**Hand-over after the visit to the regional bomb disposal service**

They need a tracked bomb disposal robot, driven by radio, that goes to a suspect package in a train, aircraft or stairwell so that no officer has to. The operator sees only what its cameras show. They and two partner services would take 100 a year.

**Getting there**
- No wider than 400 mm; their aisles are 450 mm.
- No longer than 900 mm over the tracks when it turns in a lift. It may be longer when it climbs.
- Stairs up to 40 degrees; at least 3.5 km/h on the flat.
- 87 kg ready to run, because four officers carry it over barriers.

**Working there**
- Lift 37 kg by its handle, close to the vehicle.
- Hold 10 kg with the hand level at a luggage rack 1,400 mm up.
- Grip anything from a wire to a package 180 mm wide.
- Carry 31 kg of accessories, and two of their tools where the hand can fetch them. Each tool hangs by a tongue 11.8 mm thick.

**Supply and surroundings**
- 26 V, to suit the accessories they own.
- 10 hours of a normal mission, which is mostly watching and waiting.
- IP65: it works in rain and is hosed down afterwards.
- An officer beside it must be able to stop it by hand. If power or radio fails, it must not drop what it holds, nor sink on a stair.
- It will fall off steps now and then. That must not end the mission.

**Money**
- Works cost of about €60,000 each, and no more than €50,000 for tooling altogether.

Processes and suppliers are open. They service the robots themselves, with hand tools.

# The design

## What the numbers ask for

The width and the 37 kg pull against each other: a strong arm has to stand on a vehicle 400 mm wide. I size the drives for 100 kg, since strong joints may take me past 87 kg, and for 131 kg with accessories.

- Stair: 100 × 9.81 × sin 40° = 631 N of track pull, or 826 N with accessories.
- Rack: the wrist must rise well above 1,400 mm.
- Handle: 37 kg is 363 N, or 181 N a jaw.

## Short in a lift, long on a stair

| Choice | Taken | Weighed against it | Why that loses |
|---|---|---|---|
| Running gear | Four tracked flippers | Fixed tracks, 900 mm long | Flat run is 900 − 2 × 115 = 670 mm. With the centre of gravity 350 mm up, 40° moves its line 294 mm back and leaves 41 mm |
| Flipper drive | Worm and bronze wheel | Strain wave reducer | Four more costly reducers, and no help in holding |
| Arm links | Side by side | In one plane | The tubes would meet when folded |
| Hull | Milled walls on a bent floor | Casting | Tooling for 100 a year |

With flippers lowered 17°, the tracks touch over 400 + 2 × 406 = 1,212 mm. The hull then stands 87 mm higher, and 239 mm is left before it tips on a ramp. On steps 180 mm high the edges lie 180 / sin 40° = 280 mm apart, so it can be 41 mm short: the arm must reach uphill, and how far has to be worked out. Folded up, the tracks measure 778 mm.

## Two drives through one hull wall

Each corner must swing a flipper and drive its track on the same axis. A 17 mm track shaft therefore runs inside a hollow flipper hub. One 41 N m gear motor a side drives both shafts by chain.

The flipper worm has a lead angle of atan(2.5/28) = 5.1°. That is low enough to resist sinking, but not to be trusted when shaken, so the motor has a spring brake too.

In a fall, a clutch in the worm wheel slips at 320 N m. That load sizes two pieces outboard of it:

- **Guide rods.** They carry the tip, which slides on them to tension the track. 320 N m is 753 N at the tip, so 753 × 307 / 2 / 341 mm³ = 339 MPa in each rod. Hardened 420 stainless yields at about 1,200.
- **Arm on its hexagon.** Edge pressure is 320,000 / (2 × 7.56² × 12.5) = 224 MPa. 6061 yields at about 275, which is too close, so the arm is 7075.

All four gearboxes are built from the same pieces.

## A 37 kg arm on a narrow vehicle

Links of 640 and 590 mm on a shoulder 376 mm up put the wrist at 1,606 mm. The tubes run 95 mm apart, which leaves 20 mm between their faces when they fold past each other.

| Joint | Worst need, N m | Rated / short-time, N m |
|---|---|---|
| Track, each side, with accessories | 826 / 2 × 0.102 = 42 | 41 / 90 |
| Flipper, rear pair with 80% of the weight on a 40° stair | 0.8 × 131 × 9.81 × cos 40° / 2 × 0.406 = 160 | 130 / 240 |
| Turret, on a 15° slope | 707 × sin 15° = 183 | 87 / 229 |
| Shoulder | 37 × 9.81 × 1.545 = 561, about 707 with the arm | 382 / 810 |
| Elbow | 37 × 9.81 × 0.905 = 328, about 382 with the arm | 178 / 440 |
| Forearm roll | about 117 | 52 / 120 |
| Wrist | 37 × 9.81 × 0.315 = 114, about 120 with the hand | 52 / 120 |

The totals with the arm's own weight are estimates.

Strain wave reducers give 160 to 1 in a flat, hollow joint. The shoulder's 1.3 N m motor works through a 14 to 40 belt: 1.3 × 2.86 × 160 = 594 N m before losses. The 707 N m is above the motor's rating and for moments only. The elbow has a frameless motor in line with its reducer. Slip clutches at 810 and 440 N m are there to protect both joints from a crash. The reducers bear 841 and 484, so the spread of dry friction must be measured and the clutches set lower to suit.

Turret, shoulder and elbow share one size of crossed roller bearing, 55 × 120 mm, good for 860 N m turning. Forearm roll and wrist rely on their reducers' own, smaller bearings, which is one reason to keep 37 kg close in.

The upper arm tube is an octagon, 66 mm across flats with a 3 mm wall. Through its first screw row, 707 N m gives about 88 MPa, some 40% of the yield of 6063-T6.

## A hand that keeps its grip

One worm between two bronze wheels swings two parallelogram fingers. Its lead angle is 3.4°, so the grip stays without power while friction exceeds tan 3.4° = 0.06. If it creeps when greased and shaken, the motor needs a brake. At a 75 mm opening, each jaw closes with 28 / (0.086 × cos 14°) = 335 N.

A 90° groove across each jaw hooks a handle. Its 45° flank turns 181 N of weight into 181 N of opening force, which the jaws overcome.

Two magazines beside the deck hold the tools. Each has a 12 mm window for the tongue, and two ball plungers.

## Power, stop and water

Two 26 V, 20 Ah packs hold 1,040 Wh. Thirteen servo drives of one type serve the tracks, flippers, arm and jaws. Six cameras give the operator his view: at nose, tail, elbow, wrist and gripper, and on a pan and tilt head on the shoulder housing.

The stop button on the deck opens the main contactor and, by a second contact, the drives' safe torque off line. The brakes then close. If the radio link is lost, the computer drops both. At the elbow, 2.5 N m × 160 = 400 N m just holds the 382. That is too thin for a held load, so the controller must cap the elbow at 400 / 1.5 = 267 N m. With the hand pointing down, 37 kg asks 37 × 9.81 × 0.59 = 214 at most, about 262 with the arm. That is close under the cap, so forearm and hand must be weighed; a sloping forearm asks less.

Power and data cables run inside the hollow joints, so no loose loom can snag. Of the arm's joints only the gripper's roll is endless, through a slip ring. Lip seals, O-rings, a deck gasket and a breather are meant to keep water out.

## What 100 a year allows

| Pieces | Material | Process | What it asks of the shape |
|---|---|---|---|
| Walls, housings, covers | 6061-T6 | Milled | Pockets with cutter radii |
| Floor, tray, wings | 5052-H32 | Laser-cut, bent | Constant thickness |
| Flipper arms, bogies, jaws | 7075-T6 | Milled | Reach from two to five sides |
| Arm tubes | 6063-T6 | Extruded, sawn | One section; ends broached for spigots |
| Flipper, shoulder and elbow hubs, shafts, worms | 42CrMo4 | Turned, partly ground | Round, with milled flats |
| Tracks | Natural rubber on aramid cord | Moulded on a drum | Grooves that run out |
| Cable duct, arm rest | PA12 | Powder-printed | Free bends, as there is no tool |

Reducers, motors, bearings, worm wheels, chains, cameras, radio and packs are bought.

## Building and mending

1. Weld the tub; slide in the four bench-built gearboxes.
2. Fit chain tensioners, cable duct and track motors, then flippers, tracks and chains.
3. Fit the electronics tray, turret base and deck.
4. Add the magazines, then the arm from the shoulder outward, feeding cables through each joint. The pan and tilt camera comes last.

A track comes off sideways once its outer wheels are removed. Two nuts in an open window set its tension. Two screws free each battery. Fourteen free the deck, once the batteries and the magazines' wings are off.

## Check against the brief

| Target | Verdict |
|---|---|
| 400 mm wide | Met: 399.0 over the wheel caps, plus 0.1 of shaft play a side, is 399.2 at worst. Caps 0.5 mm taller would make it 400.2 |
| 900 mm long | Met: 778 |
| 87 kg | **Missed**: estimated 100 kg |
| 37 kg by the handle | To be tested: hand pointing down, on short-time torque |
| 10 kg level at 1,400 mm | Met: wrist at 1,606; about 36 of its 52 N m, which leaves room for a load centred 150 mm beyond the jaws' grooves |
| Wire to 180 mm | Met: 0 to 200 |
| 3.5 km/h | Met: 1.75 rev/s × 0.641 m = 4.0 km/h |
| 40° stairs | To be tested: 804 N rated pull against 631; cleat grip and balance between steps unproven |
| 31 kg of accessories | **Missed**: the deck bears it, with 59 MPa if a 100 mm strip carries it all, but the batteries leave little free room there; a rack is needed that leaves packs, stop button, tools and arm free |
| Two tools | To be tested: both hang within the arm's reach, but snapping them in and out is unproven |
| 26 V | Met; the accessory sockets share a 5 A fuse with computer and lamps |
| 10 hours | To be tested: allows 104 W on average; computer, radio and lamps take 50, and the rest has to be added up |
| IP65; stop and hold; falls | To be tested. First the brakes of tracks, flippers, turret, shoulder and wrist need a specified torque, at the shoulder's motor over 707 / (2.86 × 160) = 1.55 N m; the turret and the joints beyond the elbow have no clutch, so their load in a fall must be worked out |
| €60,000; tooling €50,000 | Not costed; pieces, assembly and tooling must be priced before release. Worm drives, like corners, shared bearings and drives, and no castings serve it |

The weak spots are my own trades:

- The excess mass comes largely from joints sized for the torque of 37 kg at full reach. The brief asks that load only close in, so they must be sized again for it there and for 10 kg level at the luggage rack. Hull and flippers must lose the rest of the 13 kg and whatever the accessory rack weighs; whether they can is still to be worked out.
- The wrist has no margin at 37 kg with the hand level, so the controller allows 15 kg there. A larger reducer would widen the fork.
- Far out, the vehicle tips before the arm gives way, so the allowed load falls with reach. It must also fall as the turret turns sideways, where the tracks stand only 190 mm from the middle; the controller's limits, slopes included, have to be worked out. On a level floor they can leave 10 kg at a luggage rack beside the aisle: with the upper arm upright and the wrist at 1,400 mm, the load hangs 0.77 m out and asks 98 × 0.77 = 76 N m, forearm and hand about 54, and 87 + 10 kg withstand 97 × 9.81 × 0.19 = 181.
- With all accessories aboard, a 40° stair asks 826 N, just above the rated 804, and the flippers also work above their rating. Both stay open: gearing the tracks 33 to 1 instead of 30 would give 884 N at 3.7 km/h, and the flippers need stronger motors unless a heat sum clears theirs for a long stair.

Still to be worked out are the joints' new sizes, the brake torques and loads in a fall, the drives and the arm's reach for stairs, the sums of power and cost, a lighter hull and flippers, the accessory rack, and the load limits by reach, turret angle and slope. The model has none of them, and each must be settled before release.

design.py (build123d, millimetres) builds the pieces and their assembly, and ends with product, the parts list, where each made piece names the folder of its shop programs. Its other words: bodies: what moves as one, the first standing still; joins: how the copies of a body hold; joints: a tree, each at 0 in the pose drawn; loops: pins that close a linkage; couples: gears, screws, belts and cables; cables: drawn only; order: each copy with the way it comes from, and how far; show: about six seconds of the product at work; carries: the load of its use; yearly: how many are made in a year; spec: the ratings, loads, sizes and flows of such a product; drives: what moves each axis; tools: tool points with their payload. Part 1 of 6:

FILE: design.py
"""Bomb disposal robot: four tracked flippers, a six-axis arm, a gripper and a pan-tilt camera."""

import math
from contextlib import contextmanager
from functools import cache

from build123d import *


# Links are drawn with X forward, Y to the robot's left and Z up. Pairs are (from, to).

# ---- Axes and pose
AXLE_Z, WHEELBASE = 115, 400
TURRET_X, SHOULDER_X, SHOULDER_Z = 35, 45, 376
UPPER_ARM, FOREARM = 640, 590
UPPER_ARM_Y, FOREARM_Y = -83, 12
UPPER_ARM_RISE, FOREARM_RISE, GRIPPER_RISE, GRIPPER_ROLL = 64, -42, 23, -55
REAR_FLIPPER_RISE, JAW_GAP, PAN, TILT = 34, 75, 33, -12

# ---- Hull
NOSE_X, FLOOR_Z, CHIN_Z, BROW_Z, WALL_TOP = 92, 28, 72, 150, 186
CHIN_X, TAIL_X = 55, -WHEELBASE - NOSE_X
WALL_Y, WALL_SEAT = (103, 115), 110
WALL_BAY, WALL_BAY_T = (-325, -140, 36, 170), 3  # the web is thinner between the rear gearbox and the track motor
WALL_FRONT_SCREWS = [(y, z) for y in (-107, 107) for z in (100, 126)]
BELLY_T, BELLY_BEND, BELLY_LIP = 3, 4, 22
BASE_TOP, BASE_REAR, BARREL_D, BARREL_TOP, TURRET_SEAT = 196, -96, 126, 221, 200
DECK_Z, DECK_T, DECK_REAR, GASKET_T = WALL_TOP + 0.8, 4, -456, 1
BASE_SCREWS = [(x, y) for x in (36, -4, -44, -84) for y in (-109, 109)]
DECK_SCREWS = [(x, y) for x in (-108, -191, -274, -357, -440) for y in (-109, 109)]
DECK_FRONT_SCREWS, DECK_REAR_SCREWS = [[(x, y) for y in (-38, 38)] for x in (-103, -445)]
LAMP_Y, LAMP_Z, SOCKET_Y, NOSE_CAMERA_Z = 69, 113, 18, 169
LAMP_SCREWS = [(a, b) for a in (-18, 18) for b in (-18, 18)]
NOSE_SCREWS = [(y, LAMP_Z + z) for y in (-43, 43) for z in (-23, 23)]  # threads for accessories between lamps and sockets, closed by screws
PANEL_CAMERA_SCREWS = [(-22, 0), (22, 0)]
TAIL_CAMERA_Y, MAIN_SWITCH_Y = 60, -60
STOP_AT, DECK_SOCKETS = (-412, 0), [(-412, -38), (-412, 38)]
CLINCH_HOLE = 6.35  # of a blind self-clinching nut M5
BATTERY, BATTERY_X, BATTERY_Y, BATTERY_LUG = (240, 88, 85), -258, 46, 128
BATTERY_PINS, GUIDE_PIN = [(-90, 0), (90, 0)], (10, 26)  # they catch the pack 4 off its place, before it meets its socket
TRAY_Z, TRAY_T, TRAY_X, TRAY_TONGUE, TRAY_LIP = 151, 2, (-325, -118), (-400, -85, 50, 6), 184
TRAY_SCREWS, TRAY_WINDOW, TRAY_WINDOWS = [(-135, 177), (-255, 177)], (20, 6), [(-142, 33, 32), (-304, 49, 24)]  # windows: x, y and length
DUCT_D, DUCT_BORE, DUCT_BEND, DUCT_INLET, DUCT_JOG, DUCT_Z, DUCT_TOP = 17, 14, 24, (-142, -26.5), -96, 56, 137  # shuts the arm's cables off from the chains
DUCT_FEET, DUCT_FOOT, DUCT_SCREWS = [(-82, 0), (-8, 0)], (12, 38, 4), [(0, -14), (0, 14)]
HULL_DRIVE_X, HULL_DRIVE_Y = {"front flipper": -165, "track": -205, "rear flipper": -250, "turret": -292}, 82
HULL_DRIVES = [(x, side * HULL_DRIVE_Y) for name, x in HULL_DRIVE_X.items() for side in (1, -1) if side > 0 or name != "turret"]
POWER_BOARD, POWER_BOARD_AT, COMPUTER_AT, CONTACTOR_AT = (140, 100), (-222, 0), (-352, 0), (-298, -80)
POWER_BOARD_HOLES = [(x, y) for x in (-65, 65) for y in (-45, 45)] + [(0, -18), (0, 18)]
POWER_PLUGS = {  # on the board; those of flippers, tracks and lamps stand on both sides
    "front flipper": (52, 42), "front flipper control": (37, 46), "track": (17, 40), "track control": (-1, 46), "rear flipper": (-33, 42), "rear flipper control": (-17, 46),
    "turret": (-51, 42), "turret control": (-65, 34), "chopper": (-51, -42), "arm": (62, -24), "arm data": (65, 22), "computer data": (-65, 18), "lamp": (52, 6),
    "bus": (-62, -27), "left minus": (-62, 1), "right minus": (-62, -13), "feed": (-44, 7), "contactor": (-44, -7), "computer": (-30, 7), "stop button": (-26, -7), "main switch": (-16.5, 7),
}
CHOPPER, CHOPPER_AT, CHOPPER_SCREWS = (110, 60, 25), (-365, 0), [(x, y) for x in (-48, 48) for y in (-23, 23)]
COMPUTER_SCREWS = [(x, y) for x in (-38, 38) for y in (-28, 28)]
WING_X, WING_KNEE, WING_Y, WING_END, WING_Z, WING_T = -100, (100, -186), 168, -240, (246, 298), 3
WING_ROLL, WING_SCREWS = 45, [(-115, 20), (-115, 60)]
WING_BLANK_ANGLE, WING_BLANKS = 23, (258, 274, 290)  # threads for accessories on its first roll, closed by screws
TOWER_X, TOWER_Z, TOWER = -219, (252, 416), (34, 50)
TOWER_SCREWS = [(0, 14), (0, 24)]
TOWER_BLANKS = [(-16, 156), (16, 156)]
LEG_FOOT, LEG_T, LEG_SCREWS = 164, 13, [(-9, 178), (9, 178)]
GATE_SCREWS = [(y, z) for y in (-11, 11) for z in (40, 104)]
TOOL_DETENT, TOOL_SLOT, GATE_WINDOW = (11.5, 76), 14, 12
PLUNGER_Y, PLUNGER_STROKE = GATE_WINDOW / 2 + 0.1, 1  # a tool's tongue, 11.8 thick, presses each ball in by 0.8 until its dimples take them

# ---- Flipper: x toward the tip, z across the track
TRACK_Y, TRACK_W, TRACK_BASE, CLEAT, TOOTH, HORN, HORN_W = 160, 60, 7, 9, 4, 10, 26
CLEAT_GROOVE = (4, 2)  # wide and deep; it runs out at both ends, so that the track leaves its mould
WHEEL_R, WHEEL_W, WHEEL_TEETH, SPOKES = 99, 16, 29, 16
IDLER_R, IDLER_HOLES = 56, 7
TIP, ROAD = (425, 0), (128, -92)
FRAME_T, ARM_NOSE, NOSE_HALF, BOGIE_BLOCK, POST_X = 24, 118, 30, (150, 178), 232
ROD_Y, GUIDE_D, GUIDE_BORE, GUIDE_X = 19, 16, 10, (88, BOGIE_BLOCK[1])  # hardened rods take the bending: 340 MPa where the clutch slips, and they yield at 1200
POST_HALF, TENSION_ROD, TENSION_NUT_H = 20, (96, 221), 6.8  # one nut pushes the post out, one locks against the block; both lie in the open window, clear of the rods
BEAM_DROP, TOP_SLIDE_T, SLIDE_L = 34, 12, 200
TOP_SLIDE_SCREWS, BOTTOM_SLIDE_SCREWS = [(-7, 0), (7, 0)], [(-70, 0), (70, 0)]
SLIDE_RIBS, SLIDE_RIB = (-75, 0), (30, 6)  # on both sides of the top slide: long and high
SLIDE_POCKETS, SLIDE_POCKET = (-42, 0, 42), (36, 16, 9)  # in the bottom slide's back
TRACK_LOOP = [((0, 0), WHEEL_R), (ROAD, IDLER_R + TOOTH), (TIP, IDLER_R + TOOTH)]
CORD, CORD_T, CORD_W = 3, 1, 54  # the track's cords lie this far outside its land, with rubber over both edges
CORD_NOSE = (1.6, 0.8)  # foot and crest of the drum's ribs that the cord is wound on; each leaves a groove between two teeth
FRONT_FLIPPER_RISE = math.degrees(math.atan2(-ROAD[1], ROAD[0]) - math.asin((WHEEL_R - IDLER_R - TOOTH) / math.hypot(*ROAD)))  # the short run lies on the floor
FLIPPER_RANGE = (-85, 80)

# ---- Flipper gearbox and track drive: z outward from the hull's middle
WORM_MODULE, WORM_PITCH_D, WORM_WHEEL_TEETH, WORM_WHEEL_W, WORM_WHEEL_WEB, WORM_L = 2.5, 28, 36, 18, 9, 40
WORM_DROP, WORM_Z, WORM_BLOCK = (WORM_MODULE * WORM_WHEEL_TEETH + WORM_PITCH_D) / 2, 79, 43
WORM_SEAT = (30, 41)
WORM_SCREWS = [(a, b) for a in (-18, 18) for b in (-18, 18)]
GEARBOX_BORE, GEARBOX_PCD, HUB_HEX, SHAFT_D, SHAFT_HEX = 97, 110, 36, 17, 14
HUB_Z, HUB_BORE, HUB_BEARING_Z, INNER_BEARING_Z = (39.1, 170.9), 22, 98, 39
LID_D, LID_RING, LID_CORD = 126, 117, 2
SLEEVE_L, SLEEVE_RING, SLEEVE_REBATE = 22, (40, 1.5), (42.3, 3)  # the O-ring in the seal sleeve's outer end keeps water from running in along the hub
RING_LEAD, RING_LEAD_ANGLE = 0.5, 20  # its lead-in cones on the hub and in the sleeve (ISO 3601-2), with their edges polished round
RING_LEAD_L = RING_LEAD / math.tan(math.radians(RING_LEAD_ANGLE))
SHAFT_Z, CAP_PCD, CAP_Z, SHAFT_WASHER_T, BEARING_CAP_T = (5.5, 193.5), 72, 172.5, 1.5, 3.5
FLIPPER_RING_D, FLIPPER_READ_GAP = 38, 0.5  # the encoder's magnetic ring, and the air between it and its reader
CHAIN_PITCH, SPROCKET_TEETH, SPROCKET_L, SPROCKET_T = 9.525, 18, 16, 5.3  # ISO 606 06B
SET_SCREW_Z, SET_SCREW_SEAT = 11, 4  # in the sprocket; how deep its tip stands in the shaft
CHAIN_SPANS = (10, 32)  # pitches from the motor to the front and to the rear axle
TENSIONER, TENSIONER_X, TENSIONER_SCREWS = (44, 14), (-48, -250), [(-15, 0), (15, 0)]
TRACK_MOTOR_X = -CHAIN_SPANS[0] * CHAIN_PITCH
TRACK_MOTOR_SCREWS = [(a, b) for a in (-24, 24) for b in (-24, 24)]

# ---- Slip clutches. Flippers: two springs, 44 kN, in grease, slip at 320 N m. Elbow: 22 kN, dry, 440 N m. Shoulder: 33 kN, dry, 810 N m
CLUTCH = {
    "Small": dict(d=76, shank=35, flats=30, plate=4.8, spring=(71, 36, 4, 4.3), nut=(44, 52, 8)),  # disc spring A71, 5.6 high when free, 22 kN as pressed; nut KM7
    "Large": dict(d=90, shank=45, flats=36, plate=5.8, spring=(90, 46, 5, 5.4), nut=(56, 65, 10)),  # disc spring A90, 7 high when free; nut KM9
}
CLUTCH_SEALS, CLUTCH_SEAL_W, SEAL_LEAD = {"Arm base": 95, "Arm head": 84}, 4, 0.3  # outside diameters of the seals that keep the dry linings dry
CLUTCH_D, SHANK_D, LOCK_NUT_H, LINING_T = CLUTCH["Small"]["d"], CLUTCH["Small"]["shank"], CLUTCH["Small"]["nut"][2], 1.5
HUB_FLANGE_Z = WORM_Z + WORM_WHEEL_WEB / 2 + LINING_T

# ---- Strain wave reducers of the high-torque series, which has the sizes of the plain one and 1.3 times its torque
CUP = {
    32: dict(od=110, w=14, pcd=100, m=5, teeth_d=81.3, depth=23.8, boss=52, boss_t=6.8, bore=26, out_pcd=40, rim=7, post=45, post_pcd=100),  # elbow
    40: dict(od=135, w=17, pcd=120, m=6, teeth_d=101.6, depth=28.6, boss=64, boss_t=8.5, bore=32, out_pcd=50, rim=3, post=18, post_pcd=92),  # shoulder
}
CUP_LID_T, CUP_BEARING_Z, CUP_INPUT, DRIVE_PLATE_T = 7, (1.5, 8.5), 12.5, 3  # from the circular spline's face to the lid's, to those of the input's bearing, and to the input end
INPUT_CAP_D, INPUT_CAP_T, INPUT_CAP_PCD, INPUT_LIP_D = 78, 3, 68, 54  # cap and lid hold that bearing both ways against the wave generator's thrust, 410 N at most
INPUT_SKIRT = CUP_INPUT - CUP_BEARING_Z[1]  # of a pulley or rotor sleeve, which shuts the inner ring in
ROLLER_PCDS, ROLLER_W, ROLLER_SEAT, ROLLER_PILOT = (65, 105), 15, 120.02, 3  # crossed roller bearing 55 x 120, in an H7 pilot
PILOT_D, NEEDLE_D, NEEDLE_SEAT = 19.97, 26, 12  # HK2012
REDUCER = {
    25: dict(od=115, flange=9, pcd=102, n=12, m=4, body=90, depth=27.5, out=21, length=55.5, bore=29, shaft=35, out_d=76, out_pcd=57, out_n=12, out_m=4, in_d=42, in_pcd=35.5),
    20: dict(od=95, flange=8, pcd=84, n=12, m=3, body=74, depth=25.5, out=19, length=51.5, bore=21, shaft=26, out_d=62, out_pcd=46, out_n=8, out_m=4, in_d=34, in_pcd=27.5),
    14: dict(od=74, flange=7, pcd=64, n=8, m=3, body=54, depth=26, out=19, length=52.5, bore=14, shaft=18, out_d=45, out_pcd=34, out_n=8, out_m=3, in_d=27, in_pcd=20.5),
}
BELT_PITCH, BELT_W, BIG_TEETH, SMALL_TEETH, BELT_LAND = 5, 9, 40, 14, 0.57  # HTD 5M
BELT_TEETH = {"Turret belt": 67, "Shoulder belt": 75, "Wrist belt": 85}
BELT_MID = 4  # from the reducer's input end
SERVO = {44: dict(motor=56, length=86, brake_d=40, pcd=32, m=3), 90: dict(motor=42, length=64, brake_d=72, pcd=70, m=4)}  # brake and encoder lie behind the motor
SERVO_PCD, TUBE_D, TUBE_BORE = SERVO[44]["pcd"], 16, 13
ENCODER_SCREWS, DRIVE_SCREWS = [(0, -16), (0, 16)], [(-13, 0), (13, 0)]
JOINT_BOARD, JOINT_BOARD_HOLES, BOARD_T, STANDOFF = (56, 36), [(-24, 14), (24, -14)], 1.6, 10
JOINT_PLUGS = {"power in": (-13, 13), "power on": (-1, 13), "drive": (11, 13), "data in": (-17, -14), "data on": (1, -14), "control": (14, -14), "radio": (-24, 1), "encoder": (24, -3), "camera": (24, 10)}

# ---- Turret and shoulder: the turret's heights from the floor, the shoulder from its own axis
RING_Z, NECK_TOP, NECK_FOOT_PCD, NECK_TOP_PCD = (237, 250), 297, 94, 50  # over a catalogue bearing
SLEW_Z, SLEW_SEAT_Z, SLEW_SEAT_D, TURRET_HUB_TOP, TURRET_HUB_PCD = 225, (BARREL_TOP + 0.3, 236), 132, 233, 35  # the turret's own bearing
TURRET_SHIM_D, TURRET_SHIM_T = 54.6, 1.5  # it lies in the bearing's bore, between hub and ring
NECK_D, NECK_SPIGOT = 68, 23
TURRET_MOTOR_Z, MOTOR_CAP_D, MOTOR_CAP_H, MOTOR_CAP_PCD, ENCODER_BRACKET_Z, TURRET_MOTOR_WEB = 178, 60, 75, 68, BROW_Z, 4
ENCODER_BRACKET_SCREWS = [(36, -42), (36, 42)]
SHOULDER_Y, SHOULDER_R, SHOULDER_TOP, SHOULDER_REAR = (-34, 62), 70, 90, -165  # round a catalogue reducer
SHOULDER_SLOPE = ((-12, SHOULDER_R), (-42, SHOULDER_TOP))
SHOULDER_COVER_Y = (67, 96)
SHOULDER_COVER_SCREWS = [(-157, 82), (-157, -62), (-40, -64), (-28, 71)]
TEST_PORT, TEST_PORT_Y = (22, -12), 85  # for the leak test, closed by a screw
BREATHER_AT = (-74, 40)  # on the housing's top, ahead of the pan base
HATCH, HATCH_SCREWS = (30, 84), [(a, b) for a in (-9, 9) for b in (-35, 35)]
SHOULDER_FLANGE, SHOULDER_SPACER, SHOULDER_MOTOR_ANGLE = 11, 2, 165
SHOULDER_WEB, SHOULDER_WINDOW, SHOULDER_LEAD = (26.5, 31.5), (-148, -82, -58, -24), (-69, 66)  # the motor is bolted to this web, close under its belt
MOTOR_COVER_T, MOTOR_COVER_FRONT, MOTOR_DOME = 2.5, -42, (82, 8)
MOTOR_COVER_SCREWS = [*SHOULDER_COVER_SCREWS[:2], (-48, -62), (-48, 76)]
SHOULDER_DRIVE_AT, SHOULDER_BOARD_AT = (-54, 22), (-66, -22)
RADIO_X, RADIO_T, RADIO_SCREWS = (-190, -116), 20, [(-140, -26), (-140, 50)]
ANTENNAS, ANTENNA_PLUG = [(-127, -46), (-180, -46)], 17
PAN_AT, PAN_BASE, PAN_SCREWS = (-119, 23), (58, 28), [(a, b) for a in (-21, 21) for b in (-23, 23)]
POST_Y, POST_TOP, POST_W, FOOT_Z, TILT_Z = (-67, -34), 124, 48, (1, 27), 94
POST_SCREWS = [(x, z) for x in (-18, 18) for z in (7, 117)]
FOOT_BLANKS = [(-31, 16), (-23, 16)]
ACTUATOR_PCDS, ACTUATOR_WALL, ACTUATOR_OUT = (15, 31), 3.5, 4.5

# ---- Upper arm
ARM_SIDE, ARM_COVER_T, ARM_WEB = -113, 3, 8
ARM_BASE_END, ARM_HEAD_L, ARM_HEAD_R, ARM_AF, TUBE_WALL, SPIGOT, SPIGOT_PLAY = 69, 190, 59, 66, 3, 34, 0.1
ARM_BASE_Y, ARM_HEAD_Y, STRAP_T = -50, -40, 4
SPIGOT_SCREWS, ARM_SCREW_ROWS = (9, 22), (-6.5, 6.5)
STRAP_SCREWS, STRAP_POSTS = [(44, -30), (44, 30)], {"Arm base": 25, "Arm head": 20}  # x along the tube
ARM_BASE_SCREWS = [(61, -46), (61, 46), (-37, -41), (-37, 41)]
ARM_FOOT_SCREWS = [(UPPER_ARM_Y + y, z) for y in (-25, 25) for z in (-30, 30)]  # threads for accessories beside the tube's slanted flats, closed by screws
ARM_HEAD_SCREWS = [(-184, -30), (-184, 30), (-90, -44.5), (-90, 44.5), (0, -55), (0, 55), (55, 0)]
ARM_BOARD_AT = (-115, 0)
PAD, PAD_X, PAD_SCREWS = (140, 26, 7), (330, 365), [(-45, 0), (0, 0), (45, 0)]

# ---- Elbow and forearm: from the elbow's axis
ELBOW_Y, ELBOW_R, ELBOW_NOSE, ELBOW_PLATE_T, ELBOW_COVER_Y = (-38, 60), 63, 92, 5, 86  # round a catalogue reducer
ELBOW_SIDE_SCREWS = [(-58.5, 0), (0, 58.5), (0, -58.5), (70, 46), (70, -46)]
ELBOW_COVER_SCREWS = [(-24, 33), (-24, -33), (26, 34), (26, -34)]
ELBOW_FLANGE, ELBOW_DRIVE_AT = 8, (48, 0)
ELBOW_MOTOR, ELBOW_ROTOR_BORE, ELBOW_STATOR_Z, ELBOW_CUP = (85, 58, 25), 45, 10.5, (90.5, 30)  # frameless, in a cup on the reducer's lid: outside, air gap, length
ELBOW_BRAKE, ELBOW_BRAKE_HUB, ELBOW_BRAKE_PCD = (80, 15), (53, 6), 70
NECK_SCREWS = [(a, b) for a in (-40, 40) for b in (-40, 40)]
NECK_PILOT = 78
ROLL_FACE, COLLAR_END, FOREARM_AF = 128, 180, 84
FOREARM_DRIVES, ROLL_POST = (300, 350), 15  # the drives lie on the tube's lower flat
FOREARM_BLANKS = [(x, -10) for x in (48, 150, 197)]  # threads for accessories on the upper left flat, closed by screws
CAMERAS = {"Elbow": (58, 42), "Pan": (66, 54)}  # width, and length behind the mount
CAMERA_FRONT, CAMERA_WALL, CAMERA_BACK, CAMERA_FOOT_T = 42, 6, 3, 8
CAMERA_GROOVES, CAMERA_GROOVE, RING_LEDS = (-18, -9, 0, 9, 18), (4.5, 2), 12  # cooling ribs on the pan camera
CAMERA_FOOT_SCREWS = [(x, y) for x in (8, 40) for y in (-35, 35)]

# ---- Wrist and gripper: from the wrist's axis
FORK_R, FORK_Y, FORK_COVER_T, FORK_HEAD_Y, FORK_SHOULDER = 48, (44, 71), 3, -52, -171
FORK_SEAT, FORK_FLOOR, FORK_MOTOR_Y, FORK_PLATE_SCREWS = 18, 47, 40, [(8, -31), (8, 31), (31, 0)]
WRIST_W, WRIST_H, WRIST_SEAT, WRIST_NOSE, WRIST_RIB = 84, 104, 122.5, 140, (57, 60)
WRIST_COVER_SCREWS = [(-29, -35), (-29, 35), (68, -29), (68, 29)]
WRIST_NOSE_SCREWS = [(a, b) for a in (-35, 35) for b in (-44, 44)]
WRIST_DRIVES, WRIST_BOARD_AT = [(38, -27), (38, 27)], (-8.5, 0)
WRIST_POCKET_Z, WRIST_GROOVE, WRIST_LEADS = 41.5, 13, (-15, 10)  # the groove lets the leads of brake and motor out of their bore
WRIST_WALL, SLIP_RING_NICHE = 2, (10, 4)  # the wall between the leads' way and the fork's open bore; across and deep, behind the slip ring
ROLL_SEAL, ROLL_RING_D, ROLL_RING_X = (64, 70, 3), 58, 133.5  # seal and encoder ring on the gripper flange's skirt
SMALL_CAMERA, SMALL_CAMERA_SCREWS, WRIST_CAMERA_X, PALM_CAMERA_AT = (50, 56, 36), [(-12, -22), (-12, 22)], 97, (179, 11)
PALM_X, PALM_W, PALM_T = (147.5, 225), 124, 50  # round a catalogue gear motor
PALM_SCREWS, PALM_SCREW_SEAT, PALM_PLATE_SCREWS = [(a, b) for a in (-21, 21) for b in (-17, 17)], 40, [(0, -19), (0, 19)]
JAW_MODULE, JAW_WORM_D, JAW_WHEEL_TEETH, JAW_WHEEL_W = 1.5, 25, 24, 8  # a lead angle of 3.4 degrees, which locks even when greased and shaken
JAW_MOTOR, JAW_MOTOR_SCREWS, JAW_SHAFT_HEX, PALM_ISLAND, PALM_PLATE_T = (45, 38), [(-12.5, 0), (12.5, 0)], 6, 189, 7
JAW_MOTOR_X, PALM_LEAD = PALM_X[0] + JAW_MOTOR[1], (4, 3.5)  # the camera's lead passes behind the motor in a groove of the flange
GRIPPER_BORE = REDUCER[14]["bore"]  # in the flange, for the slip ring's rotor
FINGER_PIVOT, FINGER_STEP, FINGER_L, FINGER_T, FINGER_DOWEL = (209, (JAW_MODULE * JAW_WHEEL_TEETH + JAW_WORM_D) / 2), (-12, 24), 86, 18, 11
LINK_T, LINK_EYES = FINGER_T - 2, [(0, 0), (FINGER_L, 0)]  # between the flanges of its bushes
JAW_FACE, JAW_L, JAW_W, JAW_PAD_T, JAW_OPEN = 13.5, 56, 26, 2, 200
JAW_HEEL, JAW_VEE_X, JAW_VEE = 10, 22, 7  # a V of 90 degrees across the jaw hooks handles and pipes

# ---- Fits and screws
TIGHT, BONDED = 0.02, 0.04  # interference of a pressed part; play of one that is held by retaining compound
PITCH = {2.5: 0.45, 3: 0.5, 4: 0.7, 5: 0.8, 6: 1, 8: 1.25, 12: 1.75}
CLEAR = {2.5: 2.9, 3: 3.4, 4: 4.5, 5: 5.5, 6: 6.6}
SINK_D = {3: 6.5, 4: 7.5, 5: 9.5, 6: 11}
CAP_HEAD = {3: 5.5, 4: 7, 5: 8.5, 6: 10}
BUTTON_HEAD = {3: (5.7, 1.65), 4: (7.6, 2.2), 5: (9.5, 2.75), 6: (10.5, 3.3)}
CAP, BUTTON, SUNK, SET = "ISO4762", "ISO7380", "ISO10642", "ISO4026"
CUT, KEEP, ORIGIN, UP, DOWN = Mode.SUBTRACT, Mode.INTERSECT, [(0, 0)], (0, 0, 1), (0, 0, -1)


# ======================================================================== sketches and features

def polar(radius, angle, centre=(0, 0)):
    return centre[0] + radius * math.cos(math.radians(angle)), centre[1] + radius * math.sin(math.radians(angle))


def ring(pcd, count, start=0, centre=(0, 0)):
    """The places on a bolt circle."""
    return [polar(pcd / 2, start + 360 * k / count, centre) for k in range(count)]


def about(centres, spots):
    """A hole pattern repeated at each centre."""
    return [(cx + x, cy + y) for cx, cy in centres for x, y in spots]


def rounded(*corners):
    """A face through corners (x, y) or (x, y, radius)."""
    ends = []
    for before, here, after in zip(corners[-1:] + corners[:-1], corners, corners[1:] + corners[:1]):
        p, radius = Vector(here[:2]), here[2] if len(here) > 2 else 0
        u, v = (Vector(before[:2]) - p).normalized(), (Vector(after[:2]) - p).normalized()
        half = math.radians(u.get_angle(v)) / 2
        reach = radius / math.tan(half)
        ends.append((p + u * reach, p + (u + v).normalized() * (radius / math.sin(half) - radius) if radius else None, p + v * reach))
    edges = []
    for (start, middle, end), (onward, _, _) in zip(ends, ends[1:] + ends[:1]):
        if middle is not None:
            edges.append(Edge.make_three_point_arc(start, middle, end))
        if (onward - end).length > 1e-6:
            edges.append(Edge.make_line(end, onward))
    face = Face(Wire(edges))
    return face if face.normal_at().Z > 0 else -face


def oblong(x0, x1, y0, y1, radius=0):
    return rounded((x0, y0, radius), (x1, y0, radius), (x1, y1, radius), (x0, y1, radius))


def centred(width, height, radius=0, at=(0, 0)):
    return oblong(at[0] - width / 2, at[0] + width / 2, at[1] - height / 2, at[1] + height / 2, radius)


def bevelled(width, height, corner, at=(0, 0)):
    """A rectangle with its corners cut off."""
    w, h = width / 2, height / 2
    return rounded(*about([at], [(w, corner - h), (w, h - corner), (w - corner, h), (corner - w, h), (-w, h - corner), (-w, corner - h), (corner - w, -h), (w - corner, -h)]))


def disc(d, at=(0, 0)):
    return Face(Wire.make_circle(d / 2, Plane((*at, 0))))


def polygon(across_flats, sides, start=0, radius=0, at=(0, 0)):
    return rounded(*[(*p, radius) for p in ring(across_flats / math.cos(math.pi / sides), sides, start, at)])


def mirrored(*half):
    """A face that is symmetric about its x axis, from the corners of its upper half."""
    return rounded(*half, *[(c[0], -c[1], *c[2:]) for c in half[::-1] if c[1]])


def lay(axis, spot=(0, 0), at=0, side=1):
    """A place with its z along side * axis. On X a spot is (y, z), on Y (x, z), on Z (x, y); axis may also be a plane."""
    plane = {"X": Plane.YZ.offset(at), "Y": Plane.XZ.offset(-at), "Z": Plane.XY.offset(at)}[axis] if isinstance(axis, str) else axis.offset(at)
    turned_over = (side < 0) != (isinstance(axis, str) and axis == "Y")
    return plane.location * Pos(*spot) * Rot(180 * turned_over, 0, 0)


def prism(axis, a, b, face, mode=Mode.ADD):
    """Extrudes a face along an axis from a to b."""
    place = lay(axis, at=a, side=-1 if isinstance(axis, str) and axis == "Y" else 1)
    extrude(place * face, amount=abs(b - a), dir=Plane(lay(axis, side=1 if b > a else -1)).z_dir, mode=mode)


def half_section(profile):
    """The face of a profile of (diameter, z) or (diameter, z, chamfer)."""
    points = [Vector(p[0] / 2, p[1]) for p in profile]
    corners = []
    for k, p in enumerate(points):
        size = profile[k][2] if len(profile[k]) > 2 else 0
        corners += [p + (q - p).normalized() * size for q in (points[k - 1], points[(k + 1) % len(points)])] if size else [p]
    return Face(Wire.make_polygon([(p.X, 0, p.Y) for p in corners]))


def turned(*profile):
    """Revolves a profile about Z."""
    revolve(half_section(profile), Axis.Z)


def bored(axis, spots, a, b, profile):
    """Cuts a round hollow of (diameter, depth) at each spot, from the face at a toward b."""
    tool = Solid.revolve(half_section([(0, profile[0][1]), *profile, (0, profile[-1][1])]), 360, Axis.Z)
    with Locations(*[lay(axis, spot, a, 1 if b > a else -1) for spot in spots]):
        add(tool, mode=CUT)


def holes(axis, spots, d, a, b):
    bored(axis, spots, a, b, [(d, 0), (d, abs(b - a))])


def seat(axis, spots, d, a, b, lead=0.5):
    """A bore with a lead-in chamfer at a."""
    bored(axis, spots, a, b, [(d + 2 * lead, 0), (d, lead), (d, abs(b - a))])


def tapped(axis, spots, m, a, b):
    """A blind thread from a to b, and the drill's run-out below it."""
    depth, core = abs(b - a), m - PITCH[m]
    bored(axis, spots, a, b, [(m, 0), (m, depth), (core, depth), (core, depth + 2 * PITCH[m])])


def counterbored(axis, spots, m, a, b, sink):
    bored(axis, spots, a, b, [(SINK_D[m], 0), (SINK_D[m], sink), (CLEAR[m], sink), (CLEAR[m], abs(b - a))])


def countersunk(axis, spots, m, a, b, sink=0):
    head = 2.24 * m + 2 * sink
    bored(axis, spots, a, b, [(head, 0), (CLEAR[m], (head - CLEAR[m]) / 2), (CLEAR[m], abs(b - a))])


def bevel(part, axis, end, size):
    """Chamfers the rim of the last (-1) or first (0) face along an axis."""
    chamfer(part.faces().filter_by(GeomType.PLANE).filter_by(axis).sort_by(axis)[end].outer_wire().edges(), size)


def loop_runs(wheels, lift=0):
    """A band anticlockwise round wheels ((x, y), radius): for each its centre, radius, first and last normal angle, and the free run after it."""
    normals, runs = [], []
    for (p, r), (q, s) in zip(wheels, wheels[1:] + wheels[:1]):
        span = math.dist(p, q)
        normals.append(math.atan2(q[1] - p[1], q[0] - p[0]) - math.acos((r - s) / span))
        runs.append(math.sqrt(span ** 2 - (r - s) ** 2))
    return [(p, r + lift, normals[k - 1], normals[k - 1] + (normals[k] - normals[k - 1]) % math.tau, runs[k]) for k, (p, r) in enumerate(wheels)]


def loop_length(wheels, lift=0):
    return sum(r * (last - first) + run for _, r, first, last, run in loop_runs(wheels, lift))


def loop_places(wheels, count, lift=0):
    """Even places along a band, x outward; the first lies in the middle of the first wheel's wrap."""
    runs, length, places = loop_runs(wheels, lift), loop_length(wheels, lift), []
    for k in range(count):
        s = (k * length / count + runs[0][1] * (runs[0][3] - runs[0][2]) / 2) % length
        for centre, r, first, last, run in runs:
            wrap = r * (last - first)
            if s <= wrap + run:
                places.append(Pos(*centre) * Rot(0, 0, math.degrees(first + min(s, wrap) / r)) * Pos(r - lift, max(s - wrap, 0)))
                break
            s -= wrap + run
    return places


def loop_wire(wheels, lift):
    arcs = [[polar(r, math.degrees(a), centre) for a in (first, (first + last) / 2, last)] for centre, r, first, last, _ in loop_runs(wheels, lift)]
    return Wire([edge for arc, onward in zip(arcs, arcs[1:] + arcs[:1]) for edge in (Edge.make_three_point_arc(*arc), Edge.make_line(arc[2], onward[0]))])


def band(wheels, inside, outside):
    return Face(loop_wire(wheels, outside), [loop_wire(wheels, inside)])


def belt_wheels(teeth):
    """Pitch circles of the large and the small pulley, as far apart as a belt of so many teeth sets them."""
    big, small, span = BIG_TEETH * BELT_PITCH / math.tau, SMALL_TEETH * BELT_PITCH / math.tau, teeth * BELT_PITCH / 2
    for _ in range(12):
        span -= (loop_length([((0, 0), big), ((span, 0), small)]) - teeth * BELT_PITCH) / 2
    return [((0, 0), big), ((span, 0), small)]


def belt_span(name):
    return belt_wheels(BELT_TEETH[name])[1][0][0]


def worm_groove(module, pitch_d, length):
    """Cuts a right-hand single-start worm thread along Z, with a gap on +X at z = 0."""
    lead, slope = math.pi * module, math.tan(math.radians(20))
    gap = lambda rise: lead / 4 + 0.04 * module + rise * slope
    section = Face(Wire.make_polygon([(pitch_d / 2 + rise, 0, way * gap(rise)) for rise, way in ((-1.25 * module, -1), (1.2 * module, -1), (1.2 * module, 1), (-1.25 * module, 1))]))
    turn = Solid.sweep(section, Wire([Edge.make_helix(lead, lead, pitch_d / 2)]), is_frenet=True)
    reach = math.ceil(length / 2 / lead + 0.5)
    for k in range(-reach, reach):
        add(Pos(0, 0, k * lead) * turn, mode=CUT)


def worm_wheel_teeth(module, teeth, width, worm_d):
    """Throated teeth that wrap the worm, centred on z = 0, with a tooth on +X there."""
    r, worm_r, sections = module * teeth / 2, worm_d / 2, []
    for z in (-width / 2, 0, width / 2):
        throat = lambda radius: r + worm_r - math.sqrt(radius ** 2 - z ** 2)
        root, tip, wrap = throat(worm_r + 1.25 * module), min(throat(worm_r - module), r + 1.25 * module), math.asin(z / worm_r)
        flanks = []
        for way in (-1, 1):
            slope = math.tan(math.radians(20)) * math.cos(wrap) - way * module / 2 * z / worm_r ** 2  # of the worm's flank in this plane
            involute = lambda radius: math.tan(a := math.acos(min(r / math.hypot(1, slope) / radius, 1))) - a
            at_pitch = module / 2 * wrap + way * ((math.pi / 4 - 0.04) * module + slope * (throat(worm_r) - r))
            flanks.append([(radius, math.degrees(at_pitch / r + way * (involute(r) - involute(radius)))) for radius in (root + (tip - root) * k / 5 for k in range(6))])
        edges = []
        for k in range(teeth):
            spot = lambda radius, angle: Vector(*polar(radius, angle + 360 * k / teeth), z)
            rising, falling = [[spot(*p) for p in flank] for flank in flanks]
            edges += [Edge.make_spline(rising, parameters=[0, 1, 2, 3, 4, 5]), Edge.make_line(rising[-1], falling[-1]), Edge.make_spline(falling[::-1], parameters=[0, 1, 2, 3, 4, 5]),
                      Edge.make_line(falling[0], spot(root, flanks[0][0][1] + 360 / teeth))]
        sections.append(Wire(edges))
    add(Solid.make_loft(sections))


def input_end(size):
    """From a strain wave unit's seat down to its input end."""
    return REDUCER[size]["length"] - REDUCER[size]["out"] - 1


def spline_ring(size):
    return ring(CUP[size]["pcd"], 12, 15)


def flange_ring(size, centre=(0, 0)):
    return ring(REDUCER[size]["pcd"], REDUCER[size]["n"], 180 / REDUCER[size]["n"], centre)


def output_ring(size, centre=(0, 0)):
    return ring(REDUCER[size]["out_pcd"], REDUCER[size]["out_n"], 180 / REDUCER[size]["out_n"], centre)


def finger_angle(gap):
    return math.degrees(math.asin((gap / 2 + JAW_FACE - FINGER_PIVOT[1]) / FINGER_L))


# ======================================================================== hull

HULL_OUTLINE = [(NOSE_X - WALL_TOP + BROW_Z, WALL_TOP), (NOSE_X, BROW_Z), (NOSE_X, CHIN_Z), (CHIN_X, FLOOR_Z),
                (-WHEELBASE - CHIN_X, FLOOR_Z), (TAIL_X, CHIN_Z), (TAIL_X, BROW_Z), (TAIL_X + WALL_TOP - BROW_Z, WALL_TOP)]
BELLY_LINE = [*HULL_OUTLINE[1:], (HULL_OUTLINE[-1][0] + BELLY_LIP, WALL_TOP)]
AXLES = [(0, AXLE_Z), (-WHEELBASE, AXLE_Z)]
TURRET_MOTOR_AT = (TURRET_X - belt_span("Turret belt"), 0)


def inset(line, depth):
    """The corners of an open line, moved to its left by depth."""
    ways = [(Vector(b) - Vector(a)).normalized().rotate(Axis.Z, 90) for a, b in zip(line, line[1:])]
    shifts = [(u + v) / (1 + u.dot(v)) for u, v in zip(ways[:1] + ways, ways + ways[-1:])]
    return [(x + depth * s.X, y + depth * s.Y) for (x, y), s in zip(line, shifts)]


def strip(line, thickness, radius):
    """The section of a bent sheet: line is one face, and the sheet lies to its left (to its right, if thickness is negative)."""
    turns = [(Vector(b) - Vector(a)).cross(Vector(c) - Vector(b)).Z * thickness > 0 for a, b, c in zip(line, line[1:], line[2:])]
    near, far = [[0, *(radius + abs(thickness) * (turn == outer) for turn in turns), 0] for outer in (True, False)]
    return rounded(*[(*p, r) for p, r in zip(line, near)], *[(*p, r) for p, r in zip(inset(line, thickness), far)][::-1])


def side_wall(side):
    y0, y1, floor = side * WALL_Y[0], side * WALL_Y[1], side * WALL_SEAT
    with BuildPart() as wall:
        prism("Y", y0, y1, rounded(*[(*p, 0 if p[1] == WALL_TOP else BELLY_BEND + BELLY_T) for p in HULL_OUTLINE]))
        pocket = [(x, min(z, WALL_TOP - 16)) for x, z in inset(HULL_OUTLINE, -8)]
        prism("Y", y0, floor, rounded(*[(*p, 9) for p in pocket]), CUT)
        prism("Y", floor, y1 - side * WALL_BAY_T, oblong(*WALL_BAY, 12), CUT)
        tapped("X", [p for p in WALL_FRONT_SCREWS if p[0] * side > 0], 3, NOSE_X, NOSE_X - 6)
        holes("Y", AXLES, GEARBOX_BORE + 0.4, y1, floor)
        holes("Y", about(AXLES, ring(GEARBOX_PCD, 6)), CLEAR[5], y1, floor)
        countersunk("Y", about([(TRACK_MOTOR_X, AXLE_Z)], TRACK_MOTOR_SCREWS), 6, y1, floor)
        tapped("Z", [p for p in BASE_SCREWS + DECK_SCREWS if p[1] * side > 0], 5, WALL_TOP, WALL_TOP - 11)
        tapped("Y", about([(TOWER_X, 0)], LEG_SCREWS), 5, y1, y1 - side * 8.5)
        countersunk("Y", TRAY_SCREWS, 5, y1, y0)
    return wall.part


def make_left_wall():
    return side_wall(1)


def make_right_wall():
    return side_wall(-1)


NOSE_HOLES = [((y, LAMP_Z), 30.5) for y in (-LAMP_Y, LAMP_Y)] + [((y, LAMP_Z), 20.4) for y in (-SOCKET_Y, SOCKET_Y)]
TAIL_HOLES = [((TAIL_CAMERA_Y, LAMP_Z), 16.5), ((0, LAMP_Z), 20.4), ((MAIN_SWITCH_Y, LAMP_Z), 16.2)]
TENSIONERS = [(x, side * (SHAFT_Z[0] + SPROCKET_T / 2 + shift)) for x, shift in zip(TENSIONER_X, (SPROCKET_L, 0)) for side in (1, -1)]
FLOOR_SCREWS = about(TENSIONERS, TENSIONER_SCREWS) + about([CHOPPER_AT], CHOPPER_SCREWS)
DUCT_BOLTS = about(DUCT_FEET, DUCT_SCREWS)
DUCT_LINE = [(*DUCT_INLET, TRAY_Z + TRAY_T), (*DUCT_INLET, DUCT_Z), (DUCT_JOG, 0, DUCT_Z), (TURRET_X, 0, DUCT_Z), (TURRET_X, 0, DUCT_TOP)]


def make_belly():
    with BuildPart() as belly:
        prism("Y", -WALL_Y[0], WALL_Y[0], strip(BELLY_LINE, -BELLY_T, BELLY_BEND))
        for spot, d in NOSE_HOLES:
            holes("X", [spot], d, NOSE_X, NOSE_X - BELLY_T)
        for spot, d in TAIL_HOLES:
            holes("X", [spot], d, TAIL_X, TAIL_X + BELLY_T)
        holes("X", about([(-LAMP_Y, LAMP_Z), (LAMP_Y, LAMP_Z)], LAMP_SCREWS) + NOSE_SCREWS, 3, NOSE_X, NOSE_X - BELLY_T)
        holes("X", about([(TAIL_CAMERA_Y, LAMP_Z)], PANEL_CAMERA_SCREWS), 3, TAIL_X, TAIL_X + BELLY_T)
        countersunk("Z", FLOOR_SCREWS + DUCT_BOLTS, 3, FLOOR_Z, FLOOR_Z + BELLY_T)
        holes("Z", DECK_REAR_SCREWS, CLINCH_HOLE, WALL_TOP, WALL_TOP - BELLY_T)
    return belly.part


def make_turret_base():
    axis, unit, cheek, apron, gutter = (TURRET_X, 0), REDUCER[25], BARREL_D / 2 + 1, 52, 6.5
    web, boss = TURRET_MOTOR_Z - TURRET_MOTOR_WEB, MOTOR_CAP_D / 2 + 2
    with BuildPart() as base:
        prism("Z", WALL_TOP, BASE_TOP, oblong(BASE_REAR, NOSE_X, -WALL_Y[1], WALL_Y[1]))
        prism("Z", BROW_Z, WALL_TOP, oblong(apron, NOSE_X, 0.1 - WALL_Y[0], WALL_Y[0] - 0.1))  # bedded in sealant between the walls
        prism("Z", WALL_TOP - 6, WALL_TOP, mirrored((BASE_REAR + 20, boss), (BASE_REAR + 6, boss, 6.5), (BASE_REAR + 6, WALL_Y[0] - 0.3), (BASE_REAR - 12, WALL_Y[0] - 0.3)))  # ledge under the deck
        for side in (-1, 1):  # sloping cheeks
            prism("Y", side * cheek, side * WALL_Y[1], rounded((NOSE_X, BROW_Z), (NOSE_X, BASE_TOP), (NOSE_X - BASE_TOP + BROW_Z, BASE_TOP)), CUT)
        root = TURRET_X + math.sqrt((BARREL_D / 2 + gutter) ** 2 - cheek ** 2) - 0.2
        hollow = mirrored((NOSE_X + 20, cheek + gutter), (root, cheek + gutter), (root, cheek), axis) + [disc(2 * gutter, (root, side * cheek)) for side in (-1, 1)]
        prism("Z", BROW_Z + 16, BASE_TOP, hollow, CUT)  # a cutter's width between barrel and cheeks
        prism("Z", BROW_Z + 16, WALL_TOP, disc(BARREL_D, axis) & oblong(apron, NOSE_X, -cheek, cheek))
        prism("Z", WALL_TOP, BARREL_TOP, disc(BARREL_D, axis))
        seat("Z", [axis], unit["od"] + 1, BARREL_TOP, TURRET_SEAT)
        seat("Z", [axis], unit["body"], TURRET_SEAT, BROW_Z)
        tapped("Z", flange_ring(25, axis), 4, TURRET_SEAT, TURRET_SEAT - 9)
        holes("Z", DECK_FRONT_SCREWS, 5, WALL_TOP, WALL_TOP - 6)
        prism("Z", web, WALL_TOP, disc(2 * boss, TURRET_MOTOR_AT) + oblong(BASE_REAR - 12, TURRET_MOTOR_AT[0], -boss, boss))
        tapped("Z", about([axis], ENCODER_BRACKET_SCREWS), 3, ENCODER_BRACKET_Z, ENCODER_BRACKET_Z + 7)
        prism("Z", BASE_TOP, TURRET_MOTOR_Z, disc(47, TURRET_MOTOR_AT) + centred(11, 28, 5.4, polar(14.5, 90, TURRET_MOTOR_AT)), CUT)
        holes("Z", [TURRET_MOTOR_AT], 23, TURRET_MOTOR_Z, web)
        holes("Z", ring(SERVO_PCD, 4, 45, TURRET_MOTOR_AT), 4.2, TURRET_MOTOR_Z, web)  # play to tension the belt
        holes("Z", [polar(24.5, 90, TURRET_MOTOR_AT)], 7, TURRET_MOTOR_Z, web)  # motor cable
        tapped("Z", ring(MOTOR_CAP_PCD, 2, 90, TURRET_MOTOR_AT), 3, BASE_TOP, BASE_TOP - 6)
        counterbored("Z", BASE_SCREWS, 5, BASE_TOP, WALL_TOP, 3)
        holes("X", [(0, NOSE_CAMERA_Z)], 16.5, NOSE_X, 76)
        tapped("X", about([(0, NOSE_CAMERA_Z)], PANEL_CAMERA_SCREWS), 3, NOSE_X, NOSE_X - 6)
    return base.part


def deck_outline():
    return rounded((BASE_REAR - 0.3, -WALL_Y[1]), (BASE_REAR - 0.3, WALL_Y[1]), (DECK_REAR, WALL_Y[1], 4), (DECK_REAR, -WALL_Y[1], 4))


BATTERIES = [(BATTERY_X, -BATTERY_Y), (BATTERY_X, BATTERY_Y)]
BATTERY_SCREWS, BATTERY_LEAD = [(-BATTERY_LUG, 0), (BATTERY_LUG, 0)], (15, 0)
DECK_NUTS = about(BATTERIES, BATTERY_SCREWS + BATTERY_PINS) + [(x, side * y) for x, y in WING_SCREWS for side in (-1, 1)]
LID_SCREWS = DECK_SCREWS + DECK_FRONT_SCREWS + DECK_REAR_SCREWS
TRAY_UNIT_SCREWS = about([CONTACTOR_AT], DRIVE_SCREWS) + about([COMPUTER_AT], COMPUTER_SCREWS)
TRAY_HOLES = TRAY_UNIT_SCREWS + about(HULL_DRIVES, DRIVE_SCREWS) + about([POWER_BOARD_AT], POWER_BOARD_HOLES)
TRAY_Y = WALL_Y[0] - 0.1
TRAY_LINE = [(-TRAY_Y, TRAY_LIP), (-TRAY_Y, TRAY_Z), (TRAY_Y, TRAY_Z), (TRAY_Y, TRAY_LIP)]


def make_deck():
    with BuildPart() as deck:
        prism("Z", 0, DECK_T, deck_outline())
        countersunk("Z", LID_SCREWS, 5, DECK_T, 0)
        holes("Z", DECK_SOCKETS + about(BATTERIES, [BATTERY_LEAD]), 20.4, DECK_T, 0)
        holes("Z", [STOP_AT], 16.2, DECK_T, 0)
        holes("Z", DECK_NUTS, CLINCH_HOLE, DECK_T, 0)
    return deck.part


def make_tray():
    (x0, x1, half, corner), (wide, radius) = TRAY_TONGUE, TRAY_WINDOW
    with BuildPart() as tray:  # carries the electronics face up, leads their heat to the walls, and keeps their cables off the chains
        prism("X", *TRAY_X, strip(TRAY_LINE, TRAY_T, TRAY_T))
        prism("Z", TRAY_Z, TRAY_Z + TRAY_T, oblong(x0, x1, -half, half, corner))
        for side in (-1, 1):
            for x, y, length in TRAY_WINDOWS:
                prism("Z", TRAY_Z, TRAY_Z + TRAY_T, centred(wide, length, radius, (x, side * y)), CUT)
            holes("Y", TRAY_SCREWS, CLINCH_HOLE, side * TRAY_Y, side * (TRAY_Y - TRAY_T))
        holes("Z", TRAY_HOLES, CLEAR[3], TRAY_Z, TRAY_Z + TRAY_T)
    return tray.part

def duct_path():
    return FilletPolyline(*DUCT_LINE, radius=DUCT_BEND, mode=Mode.PRIVATE)


def make_cable_duct():
    floor, (long, wide, thick), mouth = FLOOR_Z + BELLY_T, DUCT_FOOT, Plane(DUCT_LINE[0]).location
    path = duct_path().wire()
    with BuildPart() as duct:  # from the tray's window, under the sprockets, up to the turret's cable tube
        sweep(mouth * disc(DUCT_D), path)
        for at in DUCT_FEET:
            prism("Z", floor, floor + thick, centred(long, wide, 3, at))
            prism("Z", floor, DUCT_Z, centred(long, 4, 0, at))
        sweep(mouth * disc(DUCT_BORE), path, mode=CUT)
        for x, y, z in (DUCT_LINE[0], DUCT_LINE[-1]):  # so that the cables don't chafe
            seat("Z", [(x, y)], DUCT_BORE, z, z - 1)
        holes("Z", DUCT_BOLTS, CLEAR[3], floor + thick, floor)
    return duct.part


def make_deck_gasket():
    with BuildPart() as gasket:
        prism("Z", 0, GASKET_T, deck_outline())
        prism("Z", 0, GASKET_T, oblong(DECK_REAR + 16, BASE_REAR - 12, -WALL_Y[0], WALL_Y[0], 5), CUT)
        holes("Z", LID_SCREWS, CLEAR[5], GASKET_T, 0)
    return gasket.part


def make_motor_cap():
    with BuildPart() as cap:
        turned((56, 0), (76, 0), (76, 4), (MOTOR_CAP_D, 4), (MOTOR_CAP_D, MOTOR_CAP_H, 2), (0, MOTOR_CAP_H), (0, MOTOR_CAP_H - 3), (56, MOTOR_CAP_H - 3))
        prism("Z", 0, MOTOR_CAP_H, centred(MOTOR_CAP_D + 1, 80), KEEP)
        holes("Z", ring(MOTOR_CAP_PCD, 2, 90), CLEAR[3], 4, 0)
    return cap.part


WING_LINE = [(WING_X, 8), (WING_X, WING_KNEE[0]), (WING_KNEE[1], WING_Y), (WING_END, WING_Y)]
WING_FOOT_Z, WING_FOOT = DECK_Z + DECK_T, (8, 72, -123)


def wing_roll(side):
    """A plane that touches the wing's first roll; its x is up."""
    radius, knee = WING_ROLL + WING_T, math.atan2(WING_X - WING_KNEE[1], WING_Y - WING_KNEE[0])
    (x, y), (u, v) = polar(radius, WING_BLANK_ANGLE, (WING_X - radius, WING_KNEE[0] - radius * math.tan(knee / 2))), polar(1, WING_BLANK_ANGLE)
    return Plane((x, side * y, 0), UP, (u, side * v, 0))


def make_left_wing():
    y0, y1, heel = WING_FOOT
    with BuildPart() as wing:  # carries a tool magazine out over the track
        prism("Z", *WING_Z, strip(WING_LINE, WING_T, WING_ROLL))
        prism("Y", y0, y1, strip([(WING_X, WING_Z[0]), (WING_X, WING_FOOT_Z), (heel, WING_FOOT_Z)], -WING_T, WING_T + 1))
        holes("Z", WING_SCREWS, CLEAR[5], WING_FOOT_Z + WING_T, WING_FOOT_Z)
        holes("Y", about([(TOWER_X, TOWER_Z[0])], TOWER_SCREWS), CLEAR[5], WING_Y, WING_Y - WING_T)
        holes(wing_roll(1), [(z, 0) for z in WING_BLANKS], 3, 0, -WING_T - 0.1)
    return wing.part


def make_right_wing():
    with BuildPart() as wing:
        add(make_left_wing())
        mirror(about=Plane.XZ, mode=Mode.REPLACE)
    return wing.part


def magazine_tower(side):
    (deep, wide), high, foot = TOWER, TOWER_Z[1] - TOWER_Z[0], LEG_FOOT - TOWER_Z[0]
    inner, leg = -side * wide / 2, side * (LEG_T - wide / 2)
    with BuildPart() as tower:  # its leg stands on the hull's wall
        prism("X", -deep / 2, deep / 2, rounded((inner, foot), (leg, foot, 2), (leg, 0, 6.5), (-inner, 0, 4), (-inner, high, 4), (inner, high, 4)))
        prism("X", -deep / 2, deep / 2 - 10, oblong(-15, 15, 6, 30, 6.5), CUT)
        for y in (-1, 1):
            prism("X", -deep / 2, deep / 2 - 11, oblong(y * 9.5, y * 22.5, 34, 118, 6.4), CUT)
        prism("X", deep / 2, -deep / 2 + 5, oblong(-TOOL_SLOT / 2, TOOL_SLOT / 2, 34, 118, 4.5), CUT)  # takes the tool's tongue
        prism("X", deep / 2, deep / 2 - 12, oblong(-10, 10, 124, 150, 4.5), CUT)
        prism("X", -deep / 2, -deep / 2 + 18, oblong(-21, 21, 124, high - 4, 6.5), CUT)
        tapped("X", GATE_SCREWS + TOWER_BLANKS, 3, deep / 2, deep / 2 - 7)
        for y in (-1, 1):
            holes("Y", [TOOL_DETENT], 6, y * wide / 2, y * TOOL_SLOT / 2)
        holes("Y", TOWER_SCREWS, 5, -inner, side * 12)
        countersunk("Y", about([(0, -TOWER_Z[0])], LEG_SCREWS), 5, leg, inner)
    return tower.part


def make_left_magazine_tower():
    return magazine_tower(1)


def make_right_magazine_tower():
    return magazine_tower(-1)


def make_magazine_gate():
    half = GATE_WINDOW / 2
    with BuildPart() as gate:
        prism("Z", 0, 2, oblong(-16, 16, 32, 114, 2))
        prism("Z", 0, 2, rounded((-half, 44, 1), (half, 44, 1), (half, 78, 1), (0, 82, 1), (0, 104, 1), (-half, 104, 1)), CUT)
        holes("Z", GATE_SCREWS, CLEAR[3], 2, 0)
    return gate.part


# ======================================================================== flipper gearbox

WORM_AXIS = (-WORM_DROP, WORM_Z)


def make_gearbox_housing():
    upper, flange, low = ring(124, 6), WALL_SEAT - 12, -WORM_DROP - 23
    waist = -(upper[0][0] - WORM_BLOCK) * math.sqrt(3)
    drum = (disc(GEARBOX_BORE + 7) + oblong(-WORM_BLOCK, WORM_BLOCK, low, 0)).clean().faces()[0]
    with BuildPart() as housing:
        prism("Z", flange, WALL_SEAT, rounded(*[(*p, 6) for p in upper]))
        prism("Z", flange, WORM_Z + 23, rounded((WORM_BLOCK + 4, waist + 4 * math.sqrt(3)), (-WORM_BLOCK - 4, waist + 4 * math.sqrt(3)), (-WORM_BLOCK, waist, 9),
                                                  (-WORM_BLOCK, low), (WORM_BLOCK, low), (WORM_BLOCK, waist, 9)))
        prism("Z", 55, flange, drum.fillet_2d(10.5, [v for v in drum.vertices() if low + 1 < v.Y < -1]))
        prism("Z", 36, 55, disc(63))
        seat("Z", ORIGIN, GEARBOX_BORE, WALL_SEAT, 58)
        holes("Z", ORIGIN, 57, 58, INNER_BEARING_Z + 9)
        seat("Z", ORIGIN, 47 - TIGHT, INNER_BEARING_Z + 9, INNER_BEARING_Z)
        holes("Z", ORIGIN, 42, INNER_BEARING_Z, 36)
        holes("Z", [(0, 26.2)], 3.4, 36, 48)  # encoder cable
        tapped("Z", ring(GEARBOX_PCD, 6), 5, WALL_SEAT, WALL_SEAT - 9)
        for side in (-1, 1):
            seat("X", [WORM_AXIS], 35, side * WORM_BLOCK, 0)
            tapped("X", about([WORM_AXIS], WORM_SCREWS), 4, side * WORM_BLOCK, side * (WORM_BLOCK - 7))
    return housing.part


def make_gearbox_lid():
    wall, z, bore = WALL_Y[1], HUB_BEARING_Z, 62 - TIGHT
    with BuildPart() as lid:
        turned((bore, z, 0.5), (72, z, 0.5), (72, 106), (GEARBOX_BORE - 0.04, 106, 0.5), (GEARBOX_BORE - 0.04, wall), (LID_D, wall), (LID_D, wall + 5, 0.5), (72, wall + 5),
               (72, wall + 8, 0.5), (bore, wall + 8, 0.5), (bore, wall + 1), (56, wall + 1), (56, z + 12), (bore, z + 12))
        holes("Z", ring(GEARBOX_PCD, 6), CLEAR[5], wall + 5, wall)
        prism("Z", wall, wall + 0.75 * LID_CORD, disc(LID_RING + 4.8) - disc(LID_RING - 0.6), CUT)  # the O-ring lies outside the screws
    return lid.part


def worm_blank(stock=0):
    (shoulder, end), tip, journal = WORM_SEAT, WORM_PITCH_D + 2 * WORM_MODULE + stock, 15 + TIGHT / 2 + stock
    return [(0, -end + 0.5), (journal, -end + 0.5, 0.5 + stock / 2), (journal, -shoulder), (20, -shoulder), (20, -WORM_L / 2), (tip, -WORM_L / 2, 1), (tip, WORM_L / 2, 1),
            (20, WORM_L / 2), (20, shoulder), (journal, shoulder), (journal, end + 3, 0.5 + stock / 2), (0, end + 3)]


def make_worm():
    end = WORM_SEAT[1]
    with BuildPart() as worm:
        turned(*worm_blank())
        worm_groove(WORM_MODULE, WORM_PITCH_D, WORM_L)
        prism("Z", end + 3, end - 5, centred(20, 5), CUT)  # slot for the motor's tang
    return worm.part


def make_worm_wheel():
    with BuildPart() as wheel:  # 390 MPa on the flanks at 130 N m, where its bronze bears 520
        worm_wheel_teeth(WORM_MODULE, WORM_WHEEL_TEETH, WORM_WHEEL_W, WORM_PITCH_D)
        for side in (-1, 1):
            holes("Z", ORIGIN, CLUTCH_D + 1, side * WORM_WHEEL_W / 2, side * WORM_WHEEL_WEB / 2)  # the clutch nests in it
        seat("Z", ORIGIN, SHANK_D + 0.05, WORM_WHEEL_WEB / 2, -WORM_WHEEL_WEB / 2)
    return wheel.part


def make_worm_cap():
    with BuildPart() as cap:
        prism("Z", 0, 4, centred(46, 46, 4))
        prism("Z", 0, WORM_SEAT[1] - WORM_BLOCK, disc(34.95))
        holes("Z", ORIGIN, 29, WORM_SEAT[1] - WORM_BLOCK, 0)
        countersunk("Z", WORM_SCREWS, 4, 4, 0)
    return cap.part


def shank_flats(size, a, b):
    """Two flats that key the clutch plates."""
    for side in (-1, 1):
        prism("Z", a, b, oblong(-25, 25, side * CLUTCH[size]["flats"] / 2, side * 25), CUT)


HUB_NUT_Z = TRACK_Y + FRAME_T / 2 - LOCK_NUT_H


def make_flipper_hub():
    (z0, z1), flange, bore = HUB_Z, HUB_FLANGE_Z, 23 - 1.5 * TIGHT
    hex_z, corners = TRACK_Y - FRAME_T / 2 - 1, 40 - 2 * RING_LEAD  # the O-ring passes clear over the hexagon's corners
    with BuildPart() as hub:
        turned((bore, z0, 0.5), (30 + TIGHT / 2, z0, 0.5), (30 + TIGHT / 2, 51), (SHANK_D, 51, 1), (SHANK_D, flange), (CLUTCH_D, flange), (CLUTCH_D, flange + 6, 0.5), (46, flange + 6), (46, HUB_BEARING_Z),
               (40, HUB_BEARING_Z), (40, hex_z - RING_LEAD_L), (corners, hex_z), (corners, HUB_NUT_Z - 3, 0.5), (SHANK_D, HUB_NUT_Z - 3), (SHANK_D, z1, 1),
               (bore, z1, 0.5), (bore, z1 - 17), (HUB_BORE, z1 - 17), (HUB_BORE, z0 + 13), (bore, z0 + 13))
        shank_flats("Small", 51, WORM_Z - WORM_WHEEL_WEB / 2 - 0.5)
        prism("Z", HUB_NUT_Z - 3, hex_z, disc(50) - polygon(HUB_HEX - 0.05, 6), CUT)
    return hub.part
